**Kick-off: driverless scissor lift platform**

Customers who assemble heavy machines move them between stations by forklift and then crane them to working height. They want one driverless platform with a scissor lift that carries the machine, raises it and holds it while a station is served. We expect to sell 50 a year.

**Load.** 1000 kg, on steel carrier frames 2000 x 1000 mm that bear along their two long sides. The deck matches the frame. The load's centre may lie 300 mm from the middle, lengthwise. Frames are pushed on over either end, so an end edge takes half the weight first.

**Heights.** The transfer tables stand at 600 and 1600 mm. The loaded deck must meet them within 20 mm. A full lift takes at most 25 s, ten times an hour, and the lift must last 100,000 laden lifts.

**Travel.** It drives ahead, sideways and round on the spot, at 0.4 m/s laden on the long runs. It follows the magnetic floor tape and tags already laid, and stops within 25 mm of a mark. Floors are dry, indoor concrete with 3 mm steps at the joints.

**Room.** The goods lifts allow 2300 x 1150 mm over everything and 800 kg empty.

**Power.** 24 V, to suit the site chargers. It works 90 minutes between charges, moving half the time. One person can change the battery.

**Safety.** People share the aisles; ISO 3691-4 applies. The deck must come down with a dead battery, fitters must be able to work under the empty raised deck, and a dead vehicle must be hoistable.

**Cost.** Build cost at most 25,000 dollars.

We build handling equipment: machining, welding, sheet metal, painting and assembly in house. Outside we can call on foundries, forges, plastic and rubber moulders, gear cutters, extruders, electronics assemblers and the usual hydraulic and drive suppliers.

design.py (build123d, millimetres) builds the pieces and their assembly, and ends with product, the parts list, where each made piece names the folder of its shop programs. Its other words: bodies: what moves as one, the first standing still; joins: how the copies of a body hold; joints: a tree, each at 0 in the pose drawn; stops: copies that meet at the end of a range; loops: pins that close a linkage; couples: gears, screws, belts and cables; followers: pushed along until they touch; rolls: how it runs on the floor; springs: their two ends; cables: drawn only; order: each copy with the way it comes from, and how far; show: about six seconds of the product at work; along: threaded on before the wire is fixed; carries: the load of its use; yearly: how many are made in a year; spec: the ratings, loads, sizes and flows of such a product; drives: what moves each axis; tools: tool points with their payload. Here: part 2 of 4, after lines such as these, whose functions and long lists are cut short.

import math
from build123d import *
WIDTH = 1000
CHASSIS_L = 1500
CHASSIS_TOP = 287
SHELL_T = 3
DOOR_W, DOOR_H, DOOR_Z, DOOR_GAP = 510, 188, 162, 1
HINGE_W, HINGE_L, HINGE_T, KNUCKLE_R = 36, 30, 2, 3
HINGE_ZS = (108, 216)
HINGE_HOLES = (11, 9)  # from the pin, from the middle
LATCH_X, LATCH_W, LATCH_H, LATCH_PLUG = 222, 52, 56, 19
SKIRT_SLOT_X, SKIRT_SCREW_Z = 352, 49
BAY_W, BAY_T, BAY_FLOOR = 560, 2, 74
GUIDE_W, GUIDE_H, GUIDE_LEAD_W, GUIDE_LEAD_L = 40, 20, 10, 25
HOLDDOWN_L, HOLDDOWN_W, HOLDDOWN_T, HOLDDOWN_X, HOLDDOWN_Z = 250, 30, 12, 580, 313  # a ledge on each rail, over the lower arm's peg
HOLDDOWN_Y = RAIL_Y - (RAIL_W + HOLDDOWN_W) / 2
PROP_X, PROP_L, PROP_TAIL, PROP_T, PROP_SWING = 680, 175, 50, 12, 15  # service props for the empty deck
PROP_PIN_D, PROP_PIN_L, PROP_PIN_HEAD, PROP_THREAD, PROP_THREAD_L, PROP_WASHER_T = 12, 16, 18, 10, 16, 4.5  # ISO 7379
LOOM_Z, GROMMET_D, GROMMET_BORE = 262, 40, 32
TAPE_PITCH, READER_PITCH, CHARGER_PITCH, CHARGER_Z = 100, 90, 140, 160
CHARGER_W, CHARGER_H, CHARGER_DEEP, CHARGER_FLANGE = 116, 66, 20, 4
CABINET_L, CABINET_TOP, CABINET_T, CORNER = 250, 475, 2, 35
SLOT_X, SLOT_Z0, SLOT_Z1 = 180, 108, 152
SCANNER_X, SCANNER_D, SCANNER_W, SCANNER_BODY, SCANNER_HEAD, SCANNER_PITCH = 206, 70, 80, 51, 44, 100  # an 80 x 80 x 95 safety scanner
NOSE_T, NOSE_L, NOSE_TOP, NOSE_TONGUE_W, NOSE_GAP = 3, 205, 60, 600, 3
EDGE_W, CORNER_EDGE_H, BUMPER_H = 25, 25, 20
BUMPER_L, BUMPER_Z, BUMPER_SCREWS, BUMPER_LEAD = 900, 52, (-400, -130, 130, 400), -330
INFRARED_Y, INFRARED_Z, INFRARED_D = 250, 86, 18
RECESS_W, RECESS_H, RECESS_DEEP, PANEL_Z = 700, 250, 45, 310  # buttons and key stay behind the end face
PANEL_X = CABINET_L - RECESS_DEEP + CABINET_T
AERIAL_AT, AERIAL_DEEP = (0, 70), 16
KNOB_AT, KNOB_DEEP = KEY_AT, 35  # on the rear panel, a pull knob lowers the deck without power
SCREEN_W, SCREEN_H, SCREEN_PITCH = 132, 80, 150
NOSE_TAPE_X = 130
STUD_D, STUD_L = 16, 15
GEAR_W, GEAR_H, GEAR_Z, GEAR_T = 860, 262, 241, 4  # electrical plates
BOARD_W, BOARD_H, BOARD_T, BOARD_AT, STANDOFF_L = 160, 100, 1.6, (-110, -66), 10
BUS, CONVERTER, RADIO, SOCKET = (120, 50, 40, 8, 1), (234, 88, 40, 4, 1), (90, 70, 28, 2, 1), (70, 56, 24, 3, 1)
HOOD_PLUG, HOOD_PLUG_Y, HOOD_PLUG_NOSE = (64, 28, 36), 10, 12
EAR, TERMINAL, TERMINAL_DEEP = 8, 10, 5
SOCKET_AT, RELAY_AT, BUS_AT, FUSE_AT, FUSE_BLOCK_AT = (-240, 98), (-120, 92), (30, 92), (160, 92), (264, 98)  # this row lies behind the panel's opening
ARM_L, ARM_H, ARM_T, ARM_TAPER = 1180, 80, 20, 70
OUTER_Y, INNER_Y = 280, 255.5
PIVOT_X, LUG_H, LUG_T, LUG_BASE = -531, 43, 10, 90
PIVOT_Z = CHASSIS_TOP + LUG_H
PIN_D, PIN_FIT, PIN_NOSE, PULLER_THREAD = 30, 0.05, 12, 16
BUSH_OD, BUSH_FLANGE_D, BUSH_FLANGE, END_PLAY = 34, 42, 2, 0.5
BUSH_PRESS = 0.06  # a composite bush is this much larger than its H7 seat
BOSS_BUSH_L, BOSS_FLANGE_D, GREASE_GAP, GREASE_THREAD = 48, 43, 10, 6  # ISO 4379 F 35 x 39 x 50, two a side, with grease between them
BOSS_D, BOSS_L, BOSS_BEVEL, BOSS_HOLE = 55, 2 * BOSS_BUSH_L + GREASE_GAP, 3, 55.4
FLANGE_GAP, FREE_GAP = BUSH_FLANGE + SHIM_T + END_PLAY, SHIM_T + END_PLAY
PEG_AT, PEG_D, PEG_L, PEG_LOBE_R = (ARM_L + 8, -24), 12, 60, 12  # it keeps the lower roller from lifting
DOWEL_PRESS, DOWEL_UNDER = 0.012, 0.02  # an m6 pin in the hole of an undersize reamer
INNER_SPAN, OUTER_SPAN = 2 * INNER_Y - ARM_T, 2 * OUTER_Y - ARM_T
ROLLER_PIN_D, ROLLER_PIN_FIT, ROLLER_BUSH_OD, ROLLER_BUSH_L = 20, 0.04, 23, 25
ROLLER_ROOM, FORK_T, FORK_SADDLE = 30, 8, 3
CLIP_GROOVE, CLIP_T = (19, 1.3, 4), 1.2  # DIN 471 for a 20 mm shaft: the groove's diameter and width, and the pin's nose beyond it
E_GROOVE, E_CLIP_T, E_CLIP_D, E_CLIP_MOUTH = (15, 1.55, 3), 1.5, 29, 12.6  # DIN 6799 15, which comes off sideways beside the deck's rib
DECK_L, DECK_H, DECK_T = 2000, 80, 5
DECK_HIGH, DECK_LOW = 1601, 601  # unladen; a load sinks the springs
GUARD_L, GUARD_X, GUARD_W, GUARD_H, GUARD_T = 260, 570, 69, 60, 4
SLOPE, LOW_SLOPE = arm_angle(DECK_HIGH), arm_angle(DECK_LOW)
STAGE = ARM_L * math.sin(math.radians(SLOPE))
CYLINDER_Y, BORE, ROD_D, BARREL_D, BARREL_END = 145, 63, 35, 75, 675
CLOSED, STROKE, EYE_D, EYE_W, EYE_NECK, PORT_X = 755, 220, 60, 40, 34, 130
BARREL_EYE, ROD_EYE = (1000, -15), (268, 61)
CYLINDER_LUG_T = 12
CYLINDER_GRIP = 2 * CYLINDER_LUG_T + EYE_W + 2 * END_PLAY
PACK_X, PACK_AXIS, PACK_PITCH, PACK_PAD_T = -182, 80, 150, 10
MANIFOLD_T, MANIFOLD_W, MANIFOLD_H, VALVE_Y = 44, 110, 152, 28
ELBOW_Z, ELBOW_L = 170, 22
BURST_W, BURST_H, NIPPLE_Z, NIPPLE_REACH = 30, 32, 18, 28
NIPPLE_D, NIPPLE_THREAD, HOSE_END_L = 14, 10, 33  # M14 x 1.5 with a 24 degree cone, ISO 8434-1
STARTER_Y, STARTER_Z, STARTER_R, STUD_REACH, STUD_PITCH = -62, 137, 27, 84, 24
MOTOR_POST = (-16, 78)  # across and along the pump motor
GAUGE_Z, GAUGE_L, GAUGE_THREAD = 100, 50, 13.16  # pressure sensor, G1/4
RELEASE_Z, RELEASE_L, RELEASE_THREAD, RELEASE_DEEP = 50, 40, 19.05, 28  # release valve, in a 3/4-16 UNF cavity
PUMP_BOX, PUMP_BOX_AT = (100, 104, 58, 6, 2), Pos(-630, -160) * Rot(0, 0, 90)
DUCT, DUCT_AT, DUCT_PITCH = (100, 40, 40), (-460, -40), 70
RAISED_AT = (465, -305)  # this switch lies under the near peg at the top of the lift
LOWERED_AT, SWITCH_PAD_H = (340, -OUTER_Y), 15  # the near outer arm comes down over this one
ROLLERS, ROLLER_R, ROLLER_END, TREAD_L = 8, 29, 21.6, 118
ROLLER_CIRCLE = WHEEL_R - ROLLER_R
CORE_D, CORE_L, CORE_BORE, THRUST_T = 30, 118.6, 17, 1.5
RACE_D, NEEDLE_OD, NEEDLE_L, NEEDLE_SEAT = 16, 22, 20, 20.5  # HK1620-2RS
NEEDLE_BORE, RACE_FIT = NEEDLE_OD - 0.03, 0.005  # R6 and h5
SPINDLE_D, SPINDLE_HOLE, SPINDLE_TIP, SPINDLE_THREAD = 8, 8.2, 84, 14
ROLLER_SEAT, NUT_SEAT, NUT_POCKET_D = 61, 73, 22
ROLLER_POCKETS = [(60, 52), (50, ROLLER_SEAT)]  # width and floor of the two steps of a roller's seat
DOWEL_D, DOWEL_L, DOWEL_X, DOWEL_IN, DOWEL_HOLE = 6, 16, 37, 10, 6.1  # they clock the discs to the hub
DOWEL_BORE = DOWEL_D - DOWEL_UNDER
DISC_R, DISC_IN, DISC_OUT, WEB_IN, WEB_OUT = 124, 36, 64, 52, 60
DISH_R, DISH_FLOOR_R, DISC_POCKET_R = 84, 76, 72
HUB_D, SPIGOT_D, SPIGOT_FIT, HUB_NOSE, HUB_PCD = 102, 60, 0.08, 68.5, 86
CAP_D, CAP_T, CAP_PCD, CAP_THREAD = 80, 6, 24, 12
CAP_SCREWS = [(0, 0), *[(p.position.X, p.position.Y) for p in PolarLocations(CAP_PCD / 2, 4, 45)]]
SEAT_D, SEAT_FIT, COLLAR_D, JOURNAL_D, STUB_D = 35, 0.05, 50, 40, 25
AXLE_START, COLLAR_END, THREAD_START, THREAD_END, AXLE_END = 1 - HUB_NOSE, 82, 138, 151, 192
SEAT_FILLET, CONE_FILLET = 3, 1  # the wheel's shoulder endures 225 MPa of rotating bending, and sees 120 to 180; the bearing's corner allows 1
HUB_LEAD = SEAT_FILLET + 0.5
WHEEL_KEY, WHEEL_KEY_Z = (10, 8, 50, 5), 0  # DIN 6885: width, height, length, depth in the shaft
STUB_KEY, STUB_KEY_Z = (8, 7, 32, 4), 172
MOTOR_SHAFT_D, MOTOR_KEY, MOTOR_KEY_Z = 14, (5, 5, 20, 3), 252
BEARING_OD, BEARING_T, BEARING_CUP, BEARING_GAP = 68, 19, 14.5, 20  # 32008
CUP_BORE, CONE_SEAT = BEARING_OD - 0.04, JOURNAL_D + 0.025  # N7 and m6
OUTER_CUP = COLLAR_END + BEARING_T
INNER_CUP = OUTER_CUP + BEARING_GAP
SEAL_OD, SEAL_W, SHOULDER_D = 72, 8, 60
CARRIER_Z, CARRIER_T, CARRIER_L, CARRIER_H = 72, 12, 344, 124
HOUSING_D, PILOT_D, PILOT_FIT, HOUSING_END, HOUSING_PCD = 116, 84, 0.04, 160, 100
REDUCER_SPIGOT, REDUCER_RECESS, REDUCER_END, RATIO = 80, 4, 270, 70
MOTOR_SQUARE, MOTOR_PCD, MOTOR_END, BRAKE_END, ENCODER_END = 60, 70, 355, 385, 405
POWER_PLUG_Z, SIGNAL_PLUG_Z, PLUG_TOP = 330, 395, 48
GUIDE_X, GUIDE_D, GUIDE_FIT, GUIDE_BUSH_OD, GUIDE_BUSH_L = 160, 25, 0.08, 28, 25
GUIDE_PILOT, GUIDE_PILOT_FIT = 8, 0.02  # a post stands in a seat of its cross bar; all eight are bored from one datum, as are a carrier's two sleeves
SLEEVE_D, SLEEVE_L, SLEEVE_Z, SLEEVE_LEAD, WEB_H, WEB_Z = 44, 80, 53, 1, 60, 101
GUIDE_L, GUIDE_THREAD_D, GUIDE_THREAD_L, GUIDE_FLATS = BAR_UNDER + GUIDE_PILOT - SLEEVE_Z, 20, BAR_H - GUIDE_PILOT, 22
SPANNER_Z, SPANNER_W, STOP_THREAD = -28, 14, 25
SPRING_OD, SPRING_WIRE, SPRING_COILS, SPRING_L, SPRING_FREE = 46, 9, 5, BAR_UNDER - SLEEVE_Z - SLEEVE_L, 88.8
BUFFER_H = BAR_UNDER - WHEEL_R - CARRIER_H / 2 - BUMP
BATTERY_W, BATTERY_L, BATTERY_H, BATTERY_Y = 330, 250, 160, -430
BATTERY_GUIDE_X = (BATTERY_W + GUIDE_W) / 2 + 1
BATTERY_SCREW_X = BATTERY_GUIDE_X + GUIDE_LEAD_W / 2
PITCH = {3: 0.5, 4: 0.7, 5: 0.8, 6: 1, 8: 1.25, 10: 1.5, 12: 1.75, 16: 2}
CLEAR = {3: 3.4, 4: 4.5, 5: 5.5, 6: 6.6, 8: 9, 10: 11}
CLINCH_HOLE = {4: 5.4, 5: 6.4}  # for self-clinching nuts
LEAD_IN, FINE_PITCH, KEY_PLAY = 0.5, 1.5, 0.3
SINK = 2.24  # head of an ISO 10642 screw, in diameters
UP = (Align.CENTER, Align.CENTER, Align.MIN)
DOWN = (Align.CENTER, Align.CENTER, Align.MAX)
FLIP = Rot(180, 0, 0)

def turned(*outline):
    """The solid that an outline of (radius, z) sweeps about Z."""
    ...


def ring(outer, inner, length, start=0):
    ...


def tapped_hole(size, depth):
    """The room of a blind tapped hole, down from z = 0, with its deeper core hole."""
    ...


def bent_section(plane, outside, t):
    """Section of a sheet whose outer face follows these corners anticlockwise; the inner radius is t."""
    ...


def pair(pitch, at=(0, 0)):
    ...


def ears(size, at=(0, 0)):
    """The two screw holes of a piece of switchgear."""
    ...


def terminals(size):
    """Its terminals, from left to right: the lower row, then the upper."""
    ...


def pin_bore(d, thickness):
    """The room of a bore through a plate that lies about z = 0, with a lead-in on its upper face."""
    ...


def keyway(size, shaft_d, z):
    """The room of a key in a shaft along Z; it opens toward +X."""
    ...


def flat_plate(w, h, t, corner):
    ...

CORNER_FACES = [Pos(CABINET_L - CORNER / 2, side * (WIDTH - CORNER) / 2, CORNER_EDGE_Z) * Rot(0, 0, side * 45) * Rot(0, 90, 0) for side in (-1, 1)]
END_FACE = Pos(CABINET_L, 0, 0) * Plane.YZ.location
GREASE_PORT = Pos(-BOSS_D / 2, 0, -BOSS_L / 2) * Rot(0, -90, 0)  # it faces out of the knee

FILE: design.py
def make_roller_guard():
    with BuildPart() as guard:
        extrude(bent_section(Plane.YZ, [(-GUARD_W, 0), (0, 0), (0, GUARD_H)], GUARD_T), amount=GUARD_L / 2, both=True)
    return guard.part


# Wheels


def roller_place(hand, k):
    """Roller k of a right-hand (1) or left-hand (-1) wheel; its axle lies on Z."""
    return Rot(0, 0, 360 * k / ROLLERS) * Pos(ROLLER_CIRCLE, 0, 0) * Rot(-45 * hand, 0, 0)


HUB_SCREWS = PolarLocations(HUB_PCD / 2, ROLLERS, 180 / ROLLERS).locations
DOWEL_SEATS = [side * Pos(DOWEL_X, 0, WEB_IN) for side in (Pos(), FLIP)]


DISC_INSIDE = [(2 * DISC_POCKET_R + 20, DISC_IN), (2 * DISC_POCKET_R - 12, WEB_IN), (SPIGOT_D + 1, WEB_IN), (SPIGOT_D, WEB_IN + 0.5)]  # diameter, z
DISC_DISH = [(2 * DISH_R, DISC_OUT), (2 * DISH_FLOOR_R, WEB_OUT), (SPIGOT_D, WEB_OUT)]
DISC_RIM = [(2 * DISC_R - 2, DISC_IN), (2 * DISC_R, DISC_IN + 1), (2 * DISC_R, DISC_OUT - 1), (2 * DISC_R - 2, DISC_OUT)]


def make_right_wheel_disc():
    """One of a wheel's two equal side discs, where it lies from the wheel's middle."""
    with BuildPart() as seat:
        for width, floor in ROLLER_POCKETS:
            with BuildSketch():  # open to the rim, so that the roller drops in
                Circle(width / 2)
                Rectangle(width, width, align=(Align.MIN, Align.CENTER))
            extrude(amount=floor)
        Cylinder(SPINDLE_HOLE / 2, NUT_SEAT, align=UP)
        with Locations((0, 0, NUT_SEAT)):
            Cylinder(NUT_POCKET_D / 2, DISC_R - NUT_SEAT, align=UP)  # it breaks the rim as a notch
    with BuildPart() as disc:
        add(turned(*[(d / 2, z) for d, z in DISC_INSIDE[::-1] + DISC_RIM + DISC_DISH]))
        with Locations(*HUB_SCREWS):
            Hole(CLEAR[8] / 2, DISC_OUT)
        with Locations((DOWEL_X, 0)):
            Hole(DOWEL_HOLE / 2, DISC_OUT)
        with Locations(*[roller_place(1, k) for k in range(ROLLERS)]):
            add(seat.part, mode=Mode.SUBTRACT)
    return disc.part


def make_left_wheel_disc():
    return mirror(make_right_wheel_disc(), Plane.XZ)


def make_wheel_hub():
    spigot = (SPIGOT_D - SPIGOT_FIT) / 2
    width, height, _, depth = WHEEL_KEY
    with BuildPart() as hub:
        with Locations((0, 0, -HUB_NOSE)):
            Cylinder(spigot, HUB_NOSE + WEB_OUT, align=UP)
        Cylinder(HUB_D / 2, 2 * WEB_IN)
        Hole(SEAT_D / 2)
        rims = hub.edges().filter_by(GeomType.CIRCLE)
        chamfer(rims.group_by(Axis.Z)[0] + rims.group_by(Axis.Z)[-1] + rims.group_by(SortBy.RADIUS)[-1], 1)
        with Locations((0, 0, WEB_OUT)):
            Cone(SEAT_D / 2, SEAT_D / 2 + HUB_LEAD, HUB_LEAD, align=DOWN, mode=Mode.SUBTRACT)  # clears the axle's fillet
        Box(SEAT_D / 2 + height - depth + KEY_PLAY, width, 3 * HUB_NOSE, align=(Align.MIN, Align.CENTER, Align.CENTER), mode=Mode.SUBTRACT)
        with Locations(*[side * Pos(0, 0, WEB_IN) * screw for side in (Pos(), FLIP) for screw in HUB_SCREWS]):
            add(tapped_hole(8, 20), mode=Mode.SUBTRACT)
        with Locations(*DOWEL_SEATS):
            r, deep = DOWEL_BORE / 2, DOWEL_IN + 2
            add(turned((0, 0), (r + LEAD_IN, 0), (r, -LEAD_IN), (r, -deep), (0, -deep - 0.6 * r)), mode=Mode.SUBTRACT)
    return hub.part


def make_wheel_cap():
    with BuildPart() as cap:
        Cylinder(CAP_D / 2, CAP_T, align=UP)
        chamfer(cap.edges().sort_by(Axis.Z)[-1], 1)
        with Locations(*CAP_SCREWS):
            Hole(CLEAR[6] / 2)
    return cap.part


def make_roller_tread():
    """A barrel whose flank keeps the wheel round at 45 degrees."""
    end = TREAD_L / 2
    with BuildPart() as tread:
        with BuildSketch(Plane.XZ):
            with BuildLine():
                ThreePointArc((ROLLER_END, -end), (ROLLER_R, 0), (ROLLER_END, end))
                Polyline((ROLLER_END, end), (CORE_D / 2, end), (CORE_D / 2, -end), (ROLLER_END, -end))
            make_face()
        revolve(axis=Axis.Z)
    return tread.part


def make_roller_core():
    with BuildPart() as core:
        Cylinder(CORE_D / 2, CORE_L)
        Hole(CORE_BORE / 2)
        with Locations(Pos(0, 0, CORE_L / 2), FLIP * Pos(0, 0, CORE_L / 2)):
            Cylinder(NEEDLE_BORE / 2, NEEDLE_SEAT, align=DOWN, mode=Mode.SUBTRACT)
            Cone(NEEDLE_BORE / 2, NEEDLE_BORE / 2 + 0.4, 0.4, align=DOWN, mode=Mode.SUBTRACT)
    return core.part


def make_roller_sleeve():
    """The needles run on it. Clamped between the discs, it leaves the roller its end play."""
    with BuildPart() as sleeve:
        Cylinder((RACE_D - RACE_FIT) / 2, 2 * ROLLER_SEAT)
        Hole(SPINDLE_HOLE / 2)
        chamfer(sleeve.edges().filter_by(GeomType.CIRCLE), LEAD_IN)
    return sleeve.part


def make_roller_axle():
    """A stud with M8 at both ends; its plain shank lies in the discs."""
    with BuildPart() as axle:
        Cylinder(SPINDLE_D / 2, 2 * SPINDLE_TIP)
        chamfer(axle.edges().filter_by(GeomType.CIRCLE), 1)
    return axle.part


# Wheel drives and suspension

AXLE_OUTLINE = [
    (SEAT_D - 2, AXLE_START), (SEAT_D - SEAT_FIT, AXLE_START + 1), (SEAT_D - SEAT_FIT, WEB_OUT),
    (COLLAR_D - 2, WEB_OUT), (COLLAR_D, WEB_OUT + 3), (COLLAR_D, COLLAR_END),
    (CONE_SEAT, COLLAR_END), (CONE_SEAT, THREAD_START - 2), (JOURNAL_D, THREAD_START - 1), (JOURNAL_D, THREAD_END - 1), (JOURNAL_D - 2, THREAD_END),
    (STUB_D - SEAT_FIT, THREAD_END), (STUB_D - SEAT_FIT, AXLE_END - 1), (STUB_D - 2, AXLE_END),
]  # diameter, z
RELIEF_W, RELIEF_DEEP = 3, 1.2  # at the end of a 1.5 mm thread


def make_wheel_axle():
    with BuildPart() as axle:
        add(turned((0, AXLE_START), *[(d / 2, z) for d, z in AXLE_OUTLINE], (0, AXLE_END)))
        for z, radius in ((WEB_OUT, SEAT_FILLET), (COLLAR_END, CONE_FILLET)):
            fillet(axle.edges().filter_by(GeomType.CIRCLE).filter_by_position(Axis.Z, z - 0.1, z + 0.1).sort_by(SortBy.RADIUS)[0], radius)
        add(ring(COLLAR_D, JOURNAL_D - 2 * RELIEF_DEEP, RELIEF_W, THREAD_START - RELIEF_W), mode=Mode.SUBTRACT)  # M40 x 1.5 runs out here
        add(keyway(WHEEL_KEY, SEAT_D, WHEEL_KEY_Z), mode=Mode.SUBTRACT)
        add(keyway(STUB_KEY, STUB_D, STUB_KEY_Z), mode=Mode.SUBTRACT)
        with Locations(*[Pos(x, y, AXLE_START) * FLIP for x, y in CAP_SCREWS]):
            add(tapped_hole(6, CAP_THREAD), mode=Mode.SUBTRACT)
    return axle.part


HOUSING_FACE = CARRIER_Z + CARRIER_T
HOUSING_SCREWS = PolarLocations(HOUSING_PCD / 2, 6).locations
REDUCER_SCREWS = PolarLocations(HOUSING_PCD / 2, 4, 45).locations
MOTOR_SCREWS = PolarLocations(MOTOR_PCD / 2, 4, 45).locations
HOUSING_OUTSIDE = [(PILOT_D - 2, CARRIER_Z), (PILOT_D - PILOT_FIT, CARRIER_Z + 1), (PILOT_D - PILOT_FIT, HOUSING_FACE),
                   (HOUSING_D - 2, HOUSING_FACE), (HOUSING_D, HOUSING_FACE + 1), (HOUSING_D, HOUSING_END - 1), (HOUSING_D - 2, HOUSING_END)]
HOUSING_OUTER_BORE = [(SEAL_OD + 1, CARRIER_Z), (SEAL_OD, CARRIER_Z + 1), (SEAL_OD, COLLAR_END - 0.5), (BEARING_OD + 1, COLLAR_END - 0.5),
                      (CUP_BORE, COLLAR_END + 0.5), (CUP_BORE, OUTER_CUP), (SHOULDER_D, OUTER_CUP)]
HOUSING_INNER_BORE = [(REDUCER_SPIGOT + 1, HOUSING_END), (REDUCER_SPIGOT, HOUSING_END - 0.5), (REDUCER_SPIGOT, HOUSING_END - REDUCER_RECESS),
                      (BEARING_OD + 1, HOUSING_END - REDUCER_RECESS), (CUP_BORE, HOUSING_END - REDUCER_RECESS - 1), (CUP_BORE, INNER_CUP), (SHOULDER_D, INNER_CUP)]


def make_bearing_housing():
    with BuildPart() as housing:
        add(turned(*[(d / 2, z) for d, z in HOUSING_OUTSIDE + HOUSING_INNER_BORE + HOUSING_OUTER_BORE[::-1]]))
        with Locations(*[Pos(0, 0, HOUSING_FACE) * screw * FLIP for screw in HOUSING_SCREWS]):
            add(tapped_hole(8, 21), mode=Mode.SUBTRACT)
        with Locations(*[Pos(0, 0, HOUSING_END) * screw for screw in REDUCER_SCREWS]):
            add(tapped_hole(6, 17), mode=Mode.SUBTRACT)
    return housing.part


def make_carrier_plate():
    """The wheel's side lies on z = 0."""
    with BuildPart() as plate:
        with BuildSketch():
            RectangleRounded(CARRIER_L, CARRIER_H, 4)
        extrude(amount=-CARRIER_T)
        with Locations((0, 0, -CARRIER_T / 2)):
            add(pin_bore(PILOT_D, CARRIER_T), mode=Mode.SUBTRACT)
        with Locations(*HOUSING_SCREWS):
            CounterSinkHole(CLEAR[8] / 2, 8 * SINK / 2, counter_sink_angle=90)
    return plate.part


def make_carrier_web():
    return flat_plate(CARRIER_Z - SLEEVE_D / 2, WEB_H, CARRIER_T, 1)


def make_guide_sleeve():
    with BuildPart() as sleeve:
        Cylinder(SLEEVE_D / 2, SLEEVE_L, align=UP)
        chamfer(sleeve.edges().filter_by(GeomType.CIRCLE), LEAD_IN)
        Hole(GUIDE_BUSH_OD / 2)
        chamfer(sleeve.edges().filter_by(GeomType.CIRCLE).group_by(SortBy.RADIUS)[0], SLEEVE_LEAD)
    return sleeve.part


def make_guide_post():
    """It hangs from its shoulder at z = 0, with its pilot below that and an M20 x 1.5 stud above."""
    r, pilot, stud = (GUIDE_D - GUIDE_FIT) / 2, (GUIDE_D - GUIDE_PILOT_FIT) / 2, GUIDE_THREAD_D / 2
    with BuildPart() as post:
        with BuildSketch(Plane.XZ):
            Polygon((0, -GUIDE_L), (r - 1, -GUIDE_L), (r, 1 - GUIDE_L), (r, -GUIDE_PILOT), (pilot, -GUIDE_PILOT), (pilot, -LEAD_IN), (pilot - LEAD_IN, 0),
                    (stud - RELIEF_DEEP, 0), (stud - RELIEF_DEEP, RELIEF_W), (stud, RELIEF_W), (stud, GUIDE_THREAD_L - 1), (stud - 1, GUIDE_THREAD_L), (0, GUIDE_THREAD_L), align=None)
        revolve(axis=Axis.Z)
        with Locations(*[(side * (GUIDE_FLATS + GUIDE_D) / 2, 0, SPANNER_Z) for side in (-1, 1)]):
            Box(GUIDE_D, GUIDE_D, SPANNER_W, mode=Mode.SUBTRACT)
        with Locations(Pos(0, 0, -GUIDE_L) * FLIP):
            add(tapped_hole(12, STOP_THREAD), mode=Mode.SUBTRACT)
    return post.part


def make_suspension_spring():
    return ring(SPRING_OD, SPRING_OD - 2 * SPRING_WIRE, SPRING_L)


# Bought fasteners and bearings


def socket_screw(size, length, head, socket=0.33):
    """A screw with a hexagon socket; head is its outline of (radius, z), from the shank up."""
    top = head[-1][1]
    with BuildPart() as screw:
        add(turned((0, -length), (0.4 * size, -length), (size / 2, 0.1 * size - length), *head, (0, top)))
        with BuildSketch(Plane.XY.offset(top)):
            RegularPolygon(socket * size, 6, major_radius=False)
        extrude(amount=-0.38 * size, mode=Mode.SUBTRACT)
    return screw.part


def cap_screw(size, length):
    r = {4: 7, 5: 8.5, 6: 10, 8: 13, 10: 16}[size] / 2
    return socket_screw(size, length, [(size / 2, 0), (r, 0), (r, 0.9 * size), (r - 0.1 * size, size)])


def button_screw(size, length):
    r = {3: 5.7, 4: 7.6, 5: 9.5, 6: 10.5, 8: 14}[size] / 2
    return socket_screw(size, length, [(size / 2, 0), (r, 0), (r, 0.08 * size), (0.8 * r, 0.34 * size), (0.42 * size, 0.55 * size)])


def countersunk_screw(size, length):
    return socket_screw(size, length, [(size / 2, (1 - SINK) * size / 2), (SINK * size / 2, 0)])


def set_screw(size, length):
    return socket_screw(size, length, [(size / 2, -0.1 * size), (0.4 * size, 0)], socket=0.25)


def make_prop_screw():
    """The end of its shoulder lies on z = 0."""
    r, head, neck = PROP_PIN_D / 2, PROP_PIN_HEAD / 2, 0.4 * PROP_THREAD
    return socket_screw(PROP_THREAD, PROP_THREAD_L, [(PROP_THREAD / 2, -3), (neck, -3), (neck, 0), (r, 0), (r, PROP_PIN_L), (head, PROP_PIN_L),
                                                     (head, PROP_PIN_L + 7.3), (head - 0.7, PROP_PIN_L + 8)], socket=0.3)


def dowel(d, length):
    r, lead = (d + DOWEL_PRESS) / 2, d / 5
    return turned((0, 0), (r - lead / 4, 0), (r, lead), (r, length - lead / 4), (r - lead / 4, length), (0, length))


def hexagon(across, height, bore=0):
    with BuildPart() as part:
        with BuildSketch():
            RegularPolygon(across / 2, 6, major_radius=False)
            if bore:
                Circle(bore / 2, mode=Mode.SUBTRACT)
        extrude(amount=height)
    return part.part


def make_stop_bolt():
    with BuildPart() as bolt:
        add(hexagon(18, 7.5))
        Cylinder(12 / 2, 25, align=DOWN)
    return bolt.part


def make_axle_nut():
    with BuildPart() as nut:
        add(hexagon(13, 6.8, 8))
        add(ring(12, 8, 2.4, 6.8))
    return nut.part


def clinch_nut(size):
    body, shank = {4: 7.9, 5: 8.7}[size] / 2, CLINCH_HOLE[size] / 2
    return turned((size / 2, -0.9), (shank, -0.9), (shank, 0), (body, 0), (body, 2), (size / 2, 2))


def make_standoff():
    across, stud, neck = 5.5, 6, 1.5 * PITCH[3]
    with BuildPart() as standoff:
        Cylinder(0.59 * across, STANDOFF_L, align=UP)
        chamfer(standoff.edges().filter_by(GeomType.CIRCLE), 0.08 * across)
        with BuildSketch():
            RegularPolygon(across / 2, 6, major_radius=False, rotation=30)
        extrude(amount=STANDOFF_L, mode=Mode.INTERSECT)
        with Locations((0, 0, STANDOFF_L)):
            Cylinder(3 / 2, stud, align=DOWN, mode=Mode.SUBTRACT)
        Cylinder(3 / 2 - 0.65 * PITCH[3], neck, align=DOWN)
        with Locations((0, 0, -neck)):
            Cylinder(3 / 2, stud - neck, align=DOWN)
        chamfer(standoff.edges().group_by(Axis.Z)[0], 0.6 * PITCH[3])
    return standoff.part


def make_circlip():
    inner = CLIP_GROOVE[0] / 2
    with BuildPart() as clip:
        with BuildSketch():
            with Locations((0, 0.5)):
                Circle(inner + 2.1)
            with Locations(*pair(7.6, (0, -inner - 1.2))):
                Circle(2.4)
                Circle(1, mode=Mode.SUBTRACT)
            Circle(inner, mode=Mode.SUBTRACT)
            Rectangle(3.6, 2 * inner, align=(Align.CENTER, Align.MAX), mode=Mode.SUBTRACT)
        extrude(amount=CLIP_T)
    return clip.part


def make_roller_clip():
    """It grips with three lugs; its mouth faces -X."""
    inner, mouth = E_GROOVE[0] / 2, E_CLIP_MOUTH / 2
    with BuildPart() as clip:
        with BuildSketch():
            Circle(E_CLIP_D / 2)
            Circle(inner, mode=Mode.SUBTRACT)
            Polygon((0, mouth), (-inner, mouth), (-2 * inner, mouth + 3), (-2 * inner, -mouth - 3), (-inner, -mouth), (0, -mouth), align=None, mode=Mode.SUBTRACT)
            for start in (28, -88):
                SlotArc(Edge.make_circle(inner + 1, start_angle=start, end_angle=start + 60), 4, mode=Mode.SUBTRACT)
        extrude(amount=E_CLIP_T)
    return clip.part


def make_grease_nipple():
    r, deep, body, top = GREASE_THREAD / 2, 5.5, 3, 10.5
    with BuildPart() as nipple:
        add(turned((0, -deep), (r - 0.6, -deep), (r, 0.6 - deep), (r, body), (2.45, 4.4), (2.45, 5.8), (3.25, 6.8), (3.25, 7.9), (1.6, top), (0, top)))
        with BuildSketch():
            RegularPolygon(7 / 2, 6, major_radius=False, rotation=30)
        extrude(amount=body)
        with Locations((0, 0, top)):
            Cylinder(1, 1, mode=Mode.SUBTRACT)
            with Locations((0, 0, -0.9)):
                Sphere(0.9)  # the ball that closes it
        with Locations((0, 0, body)):
            Cylinder(1.25, deep + body, align=DOWN, mode=Mode.SUBTRACT)
    return nipple.part


def parallel_key(size):
    width, height, length, _ = size
    with BuildPart() as key:
        with BuildSketch():
            SlotOverall(length, width)
        extrude(amount=height)
        faces = key.faces().sort_by(Axis.Z)
        chamfer(faces[0].edges() + faces[-1].edges(), 0.5 if width > 8 else 0.3)
    return key.part


def wrapped_bush(bore, outer, length):
    lead, ease = math.tan(math.radians(20)), (outer - bore) / 10
    r, wall = bore / 2, (outer + BUSH_PRESS) / 2
    with BuildPart() as bush:
        add(turned((r + ease, 0), (wall - lead, 0), (wall, 1), (wall, length - 1), (wall - lead, length), (r + ease, length), (r, length - ease), (r, ease)))
        with Locations((0, -wall, 0)):
            Box(0.1 + 0.008 * outer, outer, 3 * length, mode=Mode.SUBTRACT)  # the joint
    return bush.part


def flanged_bush(bore, outer, flange, length):
    r, wall = bore / 2, (outer + BUSH_PRESS) / 2
    return turned((r, -length), (wall - 0.4, -length), (wall, 1 - length), (wall, 0), (flange / 2, 0), (flange / 2, BUSH_FLANGE), (r + 1, BUSH_FLANGE), (r, BUSH_FLANGE - 1))


NEEDLE_WALL, NEEDLE_SEAL = 1, 3


def make_needle_cup():
    """With a lip seal in each end; it is greased for life."""
    with BuildPart() as cup:
        Cylinder(NEEDLE_OD / 2, NEEDLE_L)
        fillet(cup.edges().filter_by(GeomType.CIRCLE), 0.8 * NEEDLE_WALL)
        Cylinder(NEEDLE_OD / 2 - NEEDLE_WALL, NEEDLE_L - 2 * NEEDLE_SEAL, mode=Mode.SUBTRACT)
        Hole(RACE_D / 2 + 0.05)
    return cup.part


def make_needle_cage():
    needle, length = (NEEDLE_OD - RACE_D) / 2 - NEEDLE_WALL, NEEDLE_L - 2 * NEEDLE_SEAL - 0.2
    middle = RACE_D + needle
    with BuildPart() as cage:
        Cylinder(middle / 2 + 0.25 * needle, length)
        Hole(middle / 2 - 0.2 * needle)
        with PolarLocations(middle / 2, 18):
            Cylinder(needle / 2 - 0.01, length - 1)
    return cage.part


def make_bearing_cup():
    return turned((28.2, 0), (BEARING_OD / 2 - 1, 0), (BEARING_OD / 2, 1), (BEARING_OD / 2, BEARING_CUP), (31.8, BEARING_CUP))


def make_bearing_cone():
    """The inner ring with its cage of rollers."""
    bore = JOURNAL_D / 2
    return turned((bore, 0), (23, 0), (23, 2), (28.66, 2), (31.76, BEARING_CUP), (31, 16), (26, 16), (26, BEARING_T), (bore + 1, BEARING_T), (bore, BEARING_T - 1))


def make_shaft_seal():
    shaft, outer = COLLAR_D / 2, (SEAL_OD + 0.2) / 2  # its rubber rim is oversize
    return turned((shaft + 1.8, 0), (outer - 0.8, 0), (outer, 0.8), (outer, SEAL_W), (outer - 2.6, SEAL_W), (outer - 3, 2.2), (shaft + 2.4, 2.2),
                  (shaft + 2.8, 7.6), (shaft + 1.8, 7.6), (shaft, 5.8), (shaft + 1.6, 2.2), (shaft, 0.6))


def make_bearing_nut():
    with BuildPart() as nut:
        add(turned((JOURNAL_D / 2, 0), (25, 0), (29, 2.5), (29, 9), (JOURNAL_D / 2, 9)))
        with PolarLocations(29, 4):
            Box(5, 6, 20, mode=Mode.SUBTRACT)
    return nut.part


def make_buffer():
    with BuildPart() as buffer:
        Cylinder(30 / 2, BUFFER_H, align=DOWN)
        Cylinder(8 / 2, 20, align=UP)
    return buffer.part


def grommet(wall, hole=GROMMET_D, inside=GROMMET_BORE):
    bore, neck, lip = inside / 2, hole / 2, 0.55 * hole
    return turned((bore, 2), (lip - 1, 2), (lip, 0), (neck, 0), (neck, -wall), (lip, -wall), (lip - 1, -wall - 2), (bore, -wall - 2))


# Bought wheel drives, where they lie from the wheel's middle


def make_reducer_case():
    with BuildPart() as case:
        with BuildSketch(Plane.XY.offset(HOUSING_END)):
            Rectangle(90, 90)
            Circle(HOUSING_D / 2, mode=Mode.INTERSECT)
            with Locations(*REDUCER_SCREWS):
                Circle(CLEAR[6] / 2, mode=Mode.SUBTRACT)
        extrude(amount=10)
        add(ring(REDUCER_SPIGOT - 0.04, 45, 3.5, HOUSING_END - 3.5))
        add(ring(86, 45, 80, HOUSING_END + 10))
        with BuildSketch(Plane.XY.offset(REDUCER_END)):
            RectangleRounded(62, 62, 4)
        extrude(amount=-22)
        add(turned((0, 150), (22.55, 150), (22.55, 189.9), (36, 189.9), (36, 215.1), (7, 215.1), (7, 235.9), (15.05, 235.9), (15.05, 264.1), (10, 264.1), (10, 266), (25, 266), (25, REDUCER_END), (0, REDUCER_END)), mode=Mode.SUBTRACT)
        with Locations(*[Pos(0, 0, REDUCER_END) * screw for screw in MOTOR_SCREWS]):
            Cylinder(5 / 2, 12, align=DOWN, mode=Mode.SUBTRACT)
    return case.part


def make_reducer_output():
    width, height, _, depth = STUB_KEY
    with BuildPart() as output:
        add(turned((STUB_D / 2, 157), (22.5, 157), (22.5, 190), (35, 190), (35, 215), (0, 215), (0, AXLE_END + 2), (STUB_D / 2, AXLE_END + 2)))
        with Locations((0, 0, AXLE_END)):
            Box(STUB_D / 2 + height - depth + KEY_PLAY, width, 40, align=(Align.MIN, Align.CENTER, Align.MAX), mode=Mode.SUBTRACT)
    return output.part


def make_reducer_input():
    width, height, _, depth = MOTOR_KEY
    bore = MOTOR_SHAFT_D / 2
    with BuildPart() as coupling:
        add(turned((0, 215.5), (6, 215.5), (6, 236), (15, 236), (15, 264), (bore, 264), (bore, 239), (0, 239)))
        with Locations((0, 0, 239)):
            Box(bore + height - depth + KEY_PLAY, width, 25, align=(Align.MIN, Align.CENTER, Align.MIN), mode=Mode.SUBTRACT)
    return coupling.part


def motor_section():
    with BuildSketch() as section:
        Rectangle(MOTOR_SQUARE, MOTOR_SQUARE)
        with GridLocations(MOTOR_SQUARE, MOTOR_SQUARE, 2, 2):
            RectangleRounded(22, 22, 5, mode=Mode.SUBTRACT)  # room for the flange screws
    return section.sketch


def make_motor_stator():
    with BuildPart() as motor:
        with BuildSketch(Plane.XY.offset(REDUCER_END)):
            RectangleRounded(MOTOR_SQUARE, MOTOR_SQUARE, 4)
            with Locations(*MOTOR_SCREWS):
                Circle(CLEAR[5] / 2, mode=Mode.SUBTRACT)
        extrude(amount=7)
        extrude(Pos(0, 0, MOTOR_END) * motor_section(), amount=REDUCER_END + 7 - MOTOR_END)
        add(ring(49.96, 14, 3, REDUCER_END - 3))
        with Locations(Pos(0, 0, POWER_PLUG_Z) * Rot(90, 0, 0)):
            Cylinder(11, PLUG_TOP, align=UP)  # keyed power and brake plug
        add(turned((0, 260), (7.05, 260), (7.05, 283.9), (16, 283.9), (16, 345.1), (5.05, 345.1), (5.05, MOTOR_END), (0, MOTOR_END)), mode=Mode.SUBTRACT)
    return motor.part


def make_motor_rotor():
    shaft = MOTOR_SHAFT_D / 2
    with BuildPart() as rotor:
        add(turned((0, 240), (shaft, 240), (shaft, 284), (15.5, 284), (15.5, 345), (5, 345), (5, ENCODER_END - 6), (0, ENCODER_END - 6)))
        add(keyway(MOTOR_KEY, MOTOR_SHAFT_D, MOTOR_KEY_Z), mode=Mode.SUBTRACT)
    return rotor.part

def make_motor_brake():
    with BuildPart() as brake:
        extrude(Pos(0, 0, MOTOR_END) * motor_section(), amount=BRAKE_END - MOTOR_END)
        Hole(5.1, BRAKE_END)
    return brake.part


def make_motor_encoder():
    with BuildPart() as encoder:
        add(turned((0, ENCODER_END), (22, ENCODER_END), (25, ENCODER_END - 3), (25, BRAKE_END), (0, BRAKE_END)))
        with Locations(Pos(0, 0, SIGNAL_PLUG_Z) * Rot(90, 0, 0)):
            Cylinder(7, PLUG_TOP, align=UP)  # keyed encoder plug
        Hole(5.1, ENCODER_END - 5)
    return encoder.part


# Bought hydraulics


def cylinder_eye(way):
    with BuildPart() as eye:
        Cylinder(EYE_D / 2, EYE_W)
        with Locations((way * EYE_NECK / 2, 0, 0)):
            Box(EYE_NECK, 44, EYE_W)
        Hole(PIN_D / 2 + 0.02)
    return eye.part


ALONG_X = Rot(0, 90, 0)
PISTON_START, PISTON_L = 335, 50  # a stop tube fills the barrel behind it


def make_cylinder_barrel():
    """The rear pin lies on Z, the rod points to +X and the G3/8 port faces -Y."""
    r, gland = BARREL_D / 2, PISTON_START + PISTON_L + STROKE
    with BuildPart() as barrel:
        with Locations(ALONG_X):
            add(turned((0, EYE_NECK), (r - 3, EYE_NECK), (r, EYE_NECK + 3), (r, BARREL_END - 2), (r - 2, BARREL_END), (ROD_D / 2 + 0.05, BARREL_END),
                       (ROD_D / 2 + 0.05, gland), (BORE / 2, gland), (BORE / 2, PISTON_START), (8, PISTON_START), (8, 70), (0, 70)))
        add(cylinder_eye(1))
        with Locations(Pos(PORT_X, 5 - r, 0) * Rot(90, 0, 0)):
            Cylinder(14, 15, align=UP)
        with Locations(Pos(PORT_X, -r - 10, 0) * Rot(90, 0, 0)):
            Cylinder(16.7 / 2, 14, align=DOWN, mode=Mode.SUBTRACT)
            Cylinder(4, r + 10, align=DOWN, mode=Mode.SUBTRACT)
    return barrel.part


def make_cylinder_rod():
    """Its eye lies on Z."""
    tail = PISTON_START - CLOSED
    with BuildPart() as rod:
        with Locations(ALONG_X):
            add(turned((0, tail), (BORE / 2 - 0.05, tail), (BORE / 2 - 0.05, tail + PISTON_L), (ROD_D / 2, tail + PISTON_L), (ROD_D / 2, -EYE_NECK), (0, -EYE_NECK)))
        add(cylinder_eye(-1))
    return rod.part


# The pump's hose comes to the tee on the left cylinder, and a cross hose goes on to the elbow on the right one; no port is spare
ELBOW_NIPPLES, TEE_NIPPLES = ([Pos(0, 0, NIPPLE_Z) * turn * Pos(0, 0, NIPPLE_REACH) for turn in turns] for turns in ([Rot(90, 0, 0)], [ALONG_X, Rot(-90, 0, 0)]))
PACK_NIPPLE = Pos(-ELBOW_L, -VALVE_Y, ELBOW_Z) * Rot(0, -90, 0)
GAUGE_PORT, RELEASE_PORT = (Pos(0, MANIFOLD_W / 2, z) * Rot(-90, 0, 0) for z in (GAUGE_Z, RELEASE_Z))


def burst_valve(nipples):
    with BuildPart() as valve:
        Cylinder(16.7 / 2, 12, align=DOWN)
        Box(BURST_W, BURST_W, BURST_H, align=UP)
        with Locations(*nipples):
            Cylinder(NIPPLE_D / 2, NIPPLE_REACH, align=DOWN)
    return valve.part


def make_burst_valve():
    return burst_valve(ELBOW_NIPPLES)


def make_burst_valve_tee():
    return burst_valve(TEE_NIPPLES)


def make_hose_end():
    """A swivel nut and a crimped ferrule; the nipple ends on z = 0."""
    with BuildPart() as end:
        with Locations((0, 0, -NIPPLE_THREAD)):
            add(hexagon(17, NIPPLE_THREAD + 4))
        add(turned((0, 0), (6, 0), (6, 7), (8, 7), (9, 9), (9, HOSE_END_L - 1), (8, HOSE_END_L), (0, HOSE_END_L)))
        Cylinder(NIPPLE_D / 2, NIPPLE_THREAD, align=DOWN, mode=Mode.SUBTRACT)
        Hole(2)
    return end.part


def make_pack_manifold():
    with BuildPart() as block:
        add(flat_plate(MANIFOLD_T, PACK_PITCH + 30, 12, 5))
        with Locations(*[(0, side * PACK_PITCH / 2) for side in (-1, 1)]):
            Hole(CLEAR[10] / 2)
        Box(MANIFOLD_T, MANIFOLD_W, MANIFOLD_H, align=UP)
        with Locations((0, VALVE_Y, MANIFOLD_H)):
            Cylinder(18, 46, align=UP)  # lowering solenoid
        with Locations((0, -VALVE_Y, MANIFOLD_H)):  # pressure port with its elbow
            add(hexagon(22, 8))
            Box(18, 18, ELBOW_Z + 9 - MANIFOLD_H, align=UP)
        with Locations(PACK_NIPPLE):
            Cylinder(NIPPLE_D / 2, ELBOW_L, align=DOWN)
        with Locations(*[Pos(0, -MANIFOLD_W / 2, z) * Rot(90, 0, 0) for z in (70, 100, 130)]):
            add(hexagon(19, 9))  # relief valve, check valve and throttle
        with Locations(GAUGE_PORT):
            Cylinder(GAUGE_THREAD / 2, 14, align=DOWN, mode=Mode.SUBTRACT)
        with Locations(RELEASE_PORT):
            Cylinder(RELEASE_THREAD / 2, RELEASE_DEEP + 3, align=DOWN, mode=Mode.SUBTRACT)
    return block.part


def make_release_valve():
    """It lies beside the lowering valve, ahead of the throttle, and shuts as soon as its cable is let go."""
    with BuildPart() as valve:
        Cylinder(RELEASE_THREAD / 2, 12, align=DOWN)
        Cylinder(12.7 / 2, RELEASE_DEEP, align=DOWN)
        add(hexagon(22, 10))
        Cylinder(7, RELEASE_L - 12, align=UP)
        Cylinder(4, RELEASE_L, align=UP)  # adjuster, which takes the cable's sheath
    return valve.part


def make_pressure_sensor():
    with BuildPart() as sensor:
        Cylinder(GAUGE_THREAD / 2, 12, align=DOWN)
        add(hexagon(22, 10))
        Cylinder(10, GAUGE_L - 12, align=UP)
        Cylinder(6, GAUGE_L, align=UP)  # keyed M12 plug
    return sensor.part


def make_pack_motor():
    with BuildPart() as motor:
        Cylinder(114 / 2, 145, align=UP)
        fillet(motor.edges().sort_by(Axis.Z)[-1], 14)
        with Locations(Pos(0, *MOTOR_POST) * ALONG_X):
            Cylinder(4, 75, align=UP)  # terminal post
    return motor.part


def make_pack_tank():
    with BuildPart() as tank:
        Cylinder(150 / 2, 185, align=UP)
        fillet(tank.edges().sort_by(Axis.Z)[-1], 30)
        Cylinder(156 / 2, 12, align=UP)  # band clamp
        with Locations(Pos(0, 0, 110) * Rot(0, -90, 0)):
            Cylinder(17, 96, align=UP)  # filler and breather
    return tank.part


def make_pack_starter():
    with BuildPart() as starter:
        Cylinder(STARTER_R, 70, align=UP)
        chamfer(starter.edges().filter_by(GeomType.CIRCLE), 3)
        with Locations(*pair(STUD_PITCH)):
            Cylinder(4, STUD_REACH, align=UP)  # terminal studs
    return starter.part


# Bought electrics


def switchgear(size, fins=0):
    """A case on z = 0 with two screw ears, terminals along its edges and, if it runs warm, fins."""
    w, h, deep = size[:3]
    with BuildPart() as case:
        add(flat_plate(w + 4 * EAR, min(h, 30), 2, 3))
        with Locations(*ears(size)):
            Hole(CLEAR[4] / 2)
        Box(w, h, deep, align=UP)
        with Locations(*[(x, y, deep) for x, y in terminals(size)]):
            Box(TERMINAL, TERMINAL, TERMINAL_DEEP, align=DOWN, mode=Mode.SUBTRACT)
        if fins:
            with Locations((0, 9, deep)):
                with GridLocations(w / (fins + 1), 0, fins, 1):
                    Box(5, h - 26, 16, mode=Mode.SUBTRACT)
    return case.part


def plug_nose(play):
    """Section of the hood plug's nose; one cut corner keys it."""
    w, h = HOOD_PLUG[:2]
    with BuildSketch() as section:
        Rectangle(w - 8 + 2 * play, h - 8 + 2 * play)
        chamfer(section.vertices().group_by(Axis.X)[0].sort_by(Axis.Y)[0], 5)
    return section.sketch


def make_hood_socket():
    with BuildPart() as socket:
        add(switchgear(SOCKET))
        extrude(Pos(0, HOOD_PLUG_Y, SOCKET[2]) * plug_nose(0.1), amount=-HOOD_PLUG_NOSE - 0.5, mode=Mode.SUBTRACT)
    return socket.part


def make_hood_plug():
    with BuildPart() as plug:
        add(flat_plate(*HOOD_PLUG, 4))
        extrude(plug_nose(0), amount=-HOOD_PLUG_NOSE)
    return plug.part


def make_pump_box_cap():
    with BuildPart() as cap:
        Box(PUMP_BOX[0] + 8, 12, PUMP_BOX[2] + 4, align=(Align.CENTER, Align.MIN, Align.MIN))
        fillet(cap.edges().filter_by(Axis.Y).group_by(Axis.Z)[-1], 8)
    return cap.part


def make_cable_duct():
    length, w, h = DUCT
    with BuildPart() as duct:
        Box(length, w, h, align=UP)
        with Locations((0, 0, 2)):
            Box(length, w - 4, h, align=UP, mode=Mode.SUBTRACT)
        with Locations((0, 0, 8)):
            with GridLocations(12, 0, 8, 1):
                Box(4, w, h - 14, align=UP, mode=Mode.SUBTRACT)
        with Locations(*pair(DUCT_PITCH)):
            Hole(CLEAR[4] / 2)
    return duct.part


def flat_sensor(w, h, t, pitch):
    with BuildPart() as sensor:
        add(flat_plate(w, h, t, 3))
        with Locations(*[(x, y, t) for x, y in pair(pitch)]):
            CounterBoreHole(CLEAR[4] / 2, 4.5, t - 4)
    return sensor.part


TAPE_L, TAPE_W, TAPE_H = 170, 34, 30


def make_tape_sensor():
    """Tapped in its top, on z = 0, and in its -Y side."""
    with BuildPart() as sensor:
        Box(TAPE_L, TAPE_W, TAPE_H, align=DOWN)
        chamfer(sensor.edges().filter_by(Axis.X).group_by(Axis.Z)[0], 3)
        with Locations(*pair(TAPE_PITCH), *[Pos(x, -TAPE_W / 2, -TAPE_H / 2) * Rot(90, 0, 0) for x, _ in pair(TAPE_PITCH)]):
            Cylinder(5 / 2, 9, align=DOWN, mode=Mode.SUBTRACT)
    return sensor.part


def make_scanner():
    r, top = SCANNER_D / 2, SCANNER_HEAD
    with BuildPart() as scanner:
        Box(SCANNER_W, SCANNER_W, SCANNER_BODY, align=DOWN)
        Box(30, SCANNER_PITCH + 14, 4, align=DOWN)
        with Locations(*[(0, side * SCANNER_PITCH / 2) for side in (-1, 1)]):
            Hole(CLEAR[4] / 2)
        add(turned((0, 0), (r, 0), (r, 10), (r - 5, top - 6), (r - 3, top - 6), (r - 3, top), (0, top)))
    return scanner.part


def safety_edge(length, height, screws):
    """A rubber switch strip in its rail, along X on z = 0."""
    with BuildPart() as edge:
        with BuildSketch(Plane.YZ) as section:
            Rectangle(EDGE_W, height, align=(Align.CENTER, Align.MIN))
            fillet(section.vertices().group_by(Axis.Y)[-1], 11)
        extrude(amount=length / 2, both=True)
        with Locations(*[(x, 0) for x in screws]):
            Cylinder(4 / 2, 8, align=UP, mode=Mode.SUBTRACT)
    return edge.part


def panel_device(barrel, deep, *front):
    """A threaded barrel behind z = 0 and a front of (radius, z)."""
    return turned((0, -deep), (barrel / 2 - 1, -deep), (barrel / 2 - 1, -14), (barrel / 2, -14), (barrel / 2, 0), *front, (0, front[-1][1]))


def make_stop_body():
    return turned((0, -13), (11, -13), (11, 0), (14.7, 0), (14.7, 10), (13.7, 11), (9.1, 11), (9.1, 5), (0, 5))


def make_stop_head():
    with BuildPart() as head:
        with Locations((0, 0, 20)):
            Cylinder(20, 19, align=UP)
        fillet(head.edges().sort_by(Axis.Z)[-1], 9)
        with Locations((0, 0, 20)):
            Cylinder(9, 10, align=DOWN)
    return head.part


def make_stop_contacts():
    with BuildPart() as contacts:
        with Locations((0, 0, -13)):
            Box(29, 29, 6, align=DOWN)
            with GridLocations(10, 0, 2, 1):
                Box(9.7, 38, 34, align=DOWN)
    return contacts.part


def make_key_switch():
    with BuildPart() as switch:
        add(panel_device(22, 45, (15, 0), (15, 8), (9.5, 9), (9.5, 13)))
        with Locations((0, 0, 13)):
            Box(2.5, 20, 22, align=UP)
    return switch.part


def make_release_knob():
    return panel_device(22, KNOB_DEEP, (14.5, 0), (14.5, 4), (5, 6), (5, 16), (16, 20), (16, 25), (12, 28))


def make_aerial():
    """A stub that hangs in front of the panel, clear of the steel."""
    with BuildPart() as aerial:
        add(panel_device(22, AERIAL_DEEP, (14, 0), (14, 4), (7, 7), (7, 38)))
        with Locations(Pos(0, 0, 31) * Rot(90, 0, 0)):
            Cylinder(5, 65, align=UP)
    return aerial.part


def make_touch_screen():
    """Its glass stands in the panel's window; its ears lie behind the panel."""
    with BuildPart() as screen:
        with Locations((0, 0, -CABINET_T)):
            Box(SCREEN_PITCH + 14, SCREEN_H + 8, 30, align=DOWN)
            add(flat_plate(SCREEN_W, SCREEN_H, 4, 2))
            with Locations(*pair(SCREEN_PITCH)):
                Cylinder(4 / 2, 9, align=DOWN, mode=Mode.SUBTRACT)
        with Locations((0, 0, 2)):
            Box(95, 54, 1, mode=Mode.SUBTRACT)
    return screen.part


def make_battery():
    """Its front, with two ears and a handle, lies on y = 0."""
    with BuildPart() as battery:
        Box(BATTERY_W, BATTERY_L, BATTERY_H, align=(Align.CENTER, Align.MIN, Align.MIN))
        fillet(battery.edges().filter_by(Axis.Y), 4)
        with BuildSketch(Plane.XZ):
            Rectangle(2 * BATTERY_GUIDE_X + GUIDE_W, GUIDE_H + 10, align=(Align.CENTER, Align.MIN))
            with Locations(*pair(2 * BATTERY_SCREW_X, (0, GUIDE_H / 2))):
                Circle(CLEAR[8] / 2, mode=Mode.SUBTRACT)
        extrude(amount=3)
        with BuildSketch(Plane.XY.offset(95)):
            RectangleRounded(130, 70, 12)
            RectangleRounded(110, 50, 4, mode=Mode.SUBTRACT)
        extrude(amount=12)
        with Locations((BATTERY_W / 2, 40, 90)):
            Box(22, 56, 54, align=(Align.MIN, Align.CENTER, Align.CENTER))  # keyed 175 A plug
    return battery.part


def make_charging_block():
    """It goes into the skirt from outside; its flange lies on z = 0."""
    with BuildPart() as block:
        add(flat_plate(CHARGER_PITCH + 20, CHARGER_H + 14, CHARGER_FLANGE, 4))
        with Locations(*pair(CHARGER_PITCH)):
            Hole(CLEAR[5] / 2)
        with BuildSketch():
            RectangleRounded(CHARGER_W, CHARGER_H, 3)
        extrude(amount=-CHARGER_DEEP)
        with GridLocations(0, 30, 1, 2):
            Box(96, 18, CHARGER_FLANGE + 4, align=UP)  # contact plates
    return block.part


def hinge_leaf(side):
    """The fixed (-1) or moving (1) leaf on z = 0; the pin lies along Y."""
    third = HINGE_L / 3
    with BuildPart() as leaf:
        with Locations((side * (HINGE_W / 2 + KNUCKLE_R + 0.3) / 2, 0)):
            Box(HINGE_W / 2 - KNUCKLE_R - 0.3, HINGE_L, HINGE_T, align=UP)
        for y in (-third, third) if side < 0 else (0,):
            wide = third - 0.2 * (side > 0)
            with Locations((side * KNUCKLE_R, y)):
                Box(2 * KNUCKLE_R, wide, HINGE_T, align=UP)
            with Locations(Pos(0, y, KNUCKLE_R) * Rot(90, 0, 0)):
                Cylinder(KNUCKLE_R, wide)
        with Locations(Pos(0, 0, KNUCKLE_R) * Rot(90, 0, 0)):
            Cylinder(1.5 + 0.03 * (side > 0), HINGE_L, mode=Mode.ADD if side < 0 else Mode.SUBTRACT)
        with Locations(*[(side * HINGE_HOLES[0], way * HINGE_HOLES[1], HINGE_T) for way in (-1, 1)]):
            CounterSinkHole(CLEAR[3] / 2, 3 * SINK / 2, counter_sink_angle=90)
    return leaf.part


def make_latch_housing():
    """A flush pull with a lock beside it, sprung into the door's window."""
    with BuildPart() as housing:
        add(flat_plate(LATCH_W + 6, LATCH_H + 6, 1.5, 3))
        with BuildSketch():
            RectangleRounded(LATCH_W, LATCH_H, 2)
        extrude(amount=-SHELL_T - 0.2)
        with Locations((-6, 0, 0)):
            Box(40, LATCH_H - 4, 16, align=DOWN)
        with Locations((-6, 0, 1.5)):
            Box(34, LATCH_H - 8, 14, align=DOWN, mode=Mode.SUBTRACT)
        with Locations(*[(LATCH_PLUG, side * (LATCH_H / 2 + 0.2), -SHELL_T) for side in (-1, 1)], *[(-LATCH_PLUG, side * (LATCH_H / 2 + 0.2), -SHELL_T) for side in (-1, 1)]):
            Box(8, 1.2, 1.5, align=DOWN)  # barbs
        with Locations((LATCH_PLUG + 1, 0)):
            Hole(4.05)
    return housing.part


LATCH_SEAT, LATCH_SQUARE, TONGUE_T = -SHELL_T - 0.3, 4.4, 2


def make_latch_plug():
    with BuildPart() as plug:
        add(turned((0, 2.5), (5, 2.5), (5, 1.6), (4, 1.6), (4, LATCH_SEAT), (0, LATCH_SEAT)))
        with Locations((0, 0, LATCH_SEAT)):
            Box(LATCH_SQUARE, LATCH_SQUARE, TONGUE_T - 0.1, align=DOWN)
        with Locations((0, 0, LATCH_SEAT - TONGUE_T)):
            Cylinder(3 / 2, 5.8, align=UP, mode=Mode.SUBTRACT)
        with Locations((0, 0, 2.5)):
            Box(1.5, 6, 3, mode=Mode.SUBTRACT)  # for the key
    return plug.part


def make_latch_tongue():
    with BuildPart() as tongue:
        with BuildSketch(Plane.XY.offset(LATCH_SEAT)):
            with Locations((8, 0)):
                SlotCenterToCenter(16, 10)
            Rectangle(LATCH_SQUARE + 0.1, LATCH_SQUARE + 0.1, mode=Mode.SUBTRACT)
        extrude(amount=-TONGUE_T)
    return tongue.part

# Places. The near side (-Y) comes first, and the front is at +X.

HERE = Pos()
SIDES = (1, -1)
BOTH_WAYS = (HERE, FLIP)
SIDE_VIEW, END_VIEW = Plane.XZ.location, Plane.YZ.location
ABOUT = [HERE, Rot(0, 0, 180)]
ENDS = [turn * Pos(CHASSIS_L / 2, 0, 0) for turn in ABOUT]
WELL = Pos(0, 0, CHASSIS_TOP)
DECK = Pos(0, 0, DECK_HIGH - DECK_T)
UPRIGHT = Rot(0, -90, 0)
SKIRTS = [turn * Pos(0, -WIDTH / 2, 0) * SIDE_VIEW for turn in ABOUT]
GEARS = [end * Pos(STUD_L + GEAR_T, 0, GEAR_Z) * END_VIEW for end in ENDS]
PANELS = [end * Pos(PANEL_X, 0, PANEL_Z) * END_VIEW for end in ENDS]
BOARDS = [plate * Pos(BOARD_AT) for plate in GEARS]
HOOD_PLUGS = [plate * Pos(SOCKET_AT) * Pos(0, HOOD_PLUG_Y, SOCKET[2]) for plate in GEARS]
SCANNERS = [end * Pos(SCANNER_X, 0, SLOT_Z0 - CABINET_T) for end in ENDS]
CORNER_EDGES = [end * face for end in ENDS for face in CORNER_FACES]
BUMPERS = [end * END_FACE * Pos(0, BUMPER_Z) for end in ENDS]
INFRAREDS = [end * END_FACE * Pos(at) for end in ENDS for at in pair(2 * INFRARED_Y, (0, INFRARED_Z))]
END_TAPES = [end * Pos(NOSE_TAPE_X, 0, NOSE_TOP - NOSE_T) * Rot(0, 0, 90) for end in ENDS]
SIDE_TAPES = [turn * Pos(0, SHELL_T + (TAPE_W - WIDTH) / 2, SKIRT_SCREW_Z + TAPE_H / 2) for turn in ABOUT]
READER = Pos(0, 0, BAY_FLOOR - BAY_T) * FLIP
HINGES = [SKIRTS[0] * Pos(-DOOR_W / 2, z) for z in HINGE_ZS]
LATCH = SKIRTS[0] * Pos(LATCH_X, DOOR_Z)
LOCK = LATCH * Pos(LATCH_PLUG + 1, 0)
PACK = WELL * Pos(PACK_X, 0)
SWITCH_PAD = WELL * Pos(LOWERED_AT) * Rot(0, 0, 90)
LIMITS = [WELL * Pos(RAISED_AT), SWITCH_PAD * Pos(0, 0, SWITCH_PAD_H)]
CHARGER = SKIRTS[1] * Pos(0, CHARGER_Z)
PROP_PINS = [Pos(PROP_X, -side * HOLDDOWN_Y, HOLDDOWN_Z + HOLDDOWN_T) for side in SIDES]
PROPS = [pin * Pos(0, 0, PROP_T / 2) * turn for pin, turn in zip(PROP_PINS, (FLIP, HERE))]


def side_frame(z, slope):
    """An arm's frame: x along it, z toward the near side."""
    return Pos(PIVOT_X, 0, z) * SIDE_VIEW * Rot(0, 0, slope)


def outward(frame, at, side, reach):
    """A place at that reach from the middle plane, with its z pointing outward."""
    return frame * Pos(*at, side * reach) * (HERE if side > 0 else FLIP)


def abreast(frame, reach):
    return [frame * Pos(0, 0, side * reach) for side in SIDES]


def both(frame, at, reach, then=HERE):
    return [outward(frame, at, side, reach) * then for side in SIDES]


LOWER_INNER, LOWER_OUTER = side_frame(PIVOT_Z, SLOPE), side_frame(PIVOT_Z + STAGE, -SLOPE)
UPPER_INNER, UPPER_OUTER = side_frame(PIVOT_Z + STAGE, SLOPE), side_frame(PIVOT_Z + 2 * STAGE, -SLOPE)
BASE_PIVOT, DECK_PIVOT = side_frame(PIVOT_Z, -90), side_frame(PIVOT_Z + 2 * STAGE, 90)
LEFT, MIDDLE, RIGHT = (0, 0), (ARM_L / 2, 0), (ARM_L, 0)
BACK = Rot(0, 0, 180)
ACROSS = Plane((0, 0, 0), x_dir=(0, 0, 1), z_dir=(1, 0, 0)).location
ACROSS_FLAT = Plane((0, 0, 0), x_dir=(0, 0, 1), z_dir=(0, -1, 0)).location
INNER_FACE, OUTER_FACE = INNER_Y + ARM_T / 2, OUTER_Y + ARM_T / 2
BASE_LUG_YS = (INNER_SPAN / 2 - FREE_GAP - LUG_T / 2, INNER_FACE + FLANGE_GAP + LUG_T / 2)
DECK_LUG_YS = (OUTER_SPAN / 2 - FLANGE_GAP - LUG_T / 2, OUTER_FACE + FREE_GAP + LUG_T / 2)
CYLINDER_LUG_YS = [side * CYLINDER_Y + way * (CYLINDER_GRIP - CYLINDER_LUG_T) / 2 for side in SIDES for way in (-1, 1)]
BUSHES = [*both(LOWER_INNER, LEFT, INNER_FACE), *both(LOWER_INNER, MIDDLE, INNER_FACE), *both(UPPER_INNER, MIDDLE, INNER_FACE), *both(UPPER_OUTER, LEFT, OUTER_SPAN / 2, FLIP)]
BOSSES = both(UPPER_INNER, LEFT, INNER_FACE)
KNEE_BUSHES = both(LOWER_INNER, RIGHT, INNER_FACE)
BOSS_BUSHES = [*BOSSES, *both(UPPER_INNER, LEFT, INNER_FACE - BOSS_L, FLIP)]
GREASE_NIPPLES = [boss * GREASE_PORT for boss in BOSSES]
PEGS = both(LOWER_OUTER, PEG_AT, OUTER_SPAN / 2)
PIVOT_PINS = [*both(BASE_PIVOT, LEFT, BASE_LUG_YS[0] - LUG_T / 2, FLIP), *both(LOWER_OUTER, MIDDLE, OUTER_FACE, BACK),
              *both(UPPER_OUTER, MIDDLE, OUTER_FACE, BACK), *both(DECK_PIVOT, LEFT, DECK_LUG_YS[0] - LUG_T / 2, FLIP)]
KNEE_SHAFTS, NEAR_KNEES = ([outward(LOWER_OUTER, LEFT, side, OUTER_FACE), outward(UPPER_OUTER, RIGHT, side, OUTER_FACE) * BACK] for side in (-1, 1))
CYLINDER_PINS = [*both(LOWER_OUTER, BARREL_EYE, CYLINDER_Y - CYLINDER_GRIP / 2, FLIP), *both(UPPER_INNER, ROD_EYE, CYLINDER_Y - CYLINDER_GRIP / 2, FLIP * BACK)]
KEEPERS = dict(enumerate(PIVOT_PINS + KNEE_SHAFTS + CYLINDER_PINS + NEAR_KNEES, 1))
ON_ARMS = (3, 4, 5, 6, 9, 10, 15, 16)
ON_LUGS = [n for n in KEEPERS if n not in ON_ARMS]
TRACK_ROLLERS = [*both(LOWER_OUTER, RIGHT, (OUTER_SPAN - ROLLER_ROOM) / 2), *both(UPPER_INNER, RIGHT, INNER_FACE + ROLLER_ROOM / 2)]
FORK_Y = OUTER_SPAN / 2 - ROLLER_ROOM - FORK_T / 2
LOWER_ROLLER_PINS = both(LOWER_OUTER, RIGHT, FORK_Y - FORK_T / 2)
UPPER_ROLLER_PINS = both(UPPER_INNER, RIGHT, INNER_SPAN / 2)
SET_SCREWS = [arm * Pos(ARM_L + (ROLLER_PIN_D - ROLLER_PIN_FIT) / 2 + 12, 0) * ALONG_X for arm in abreast(LOWER_OUTER, OUTER_Y) + abreast(UPPER_INNER, INNER_Y)]
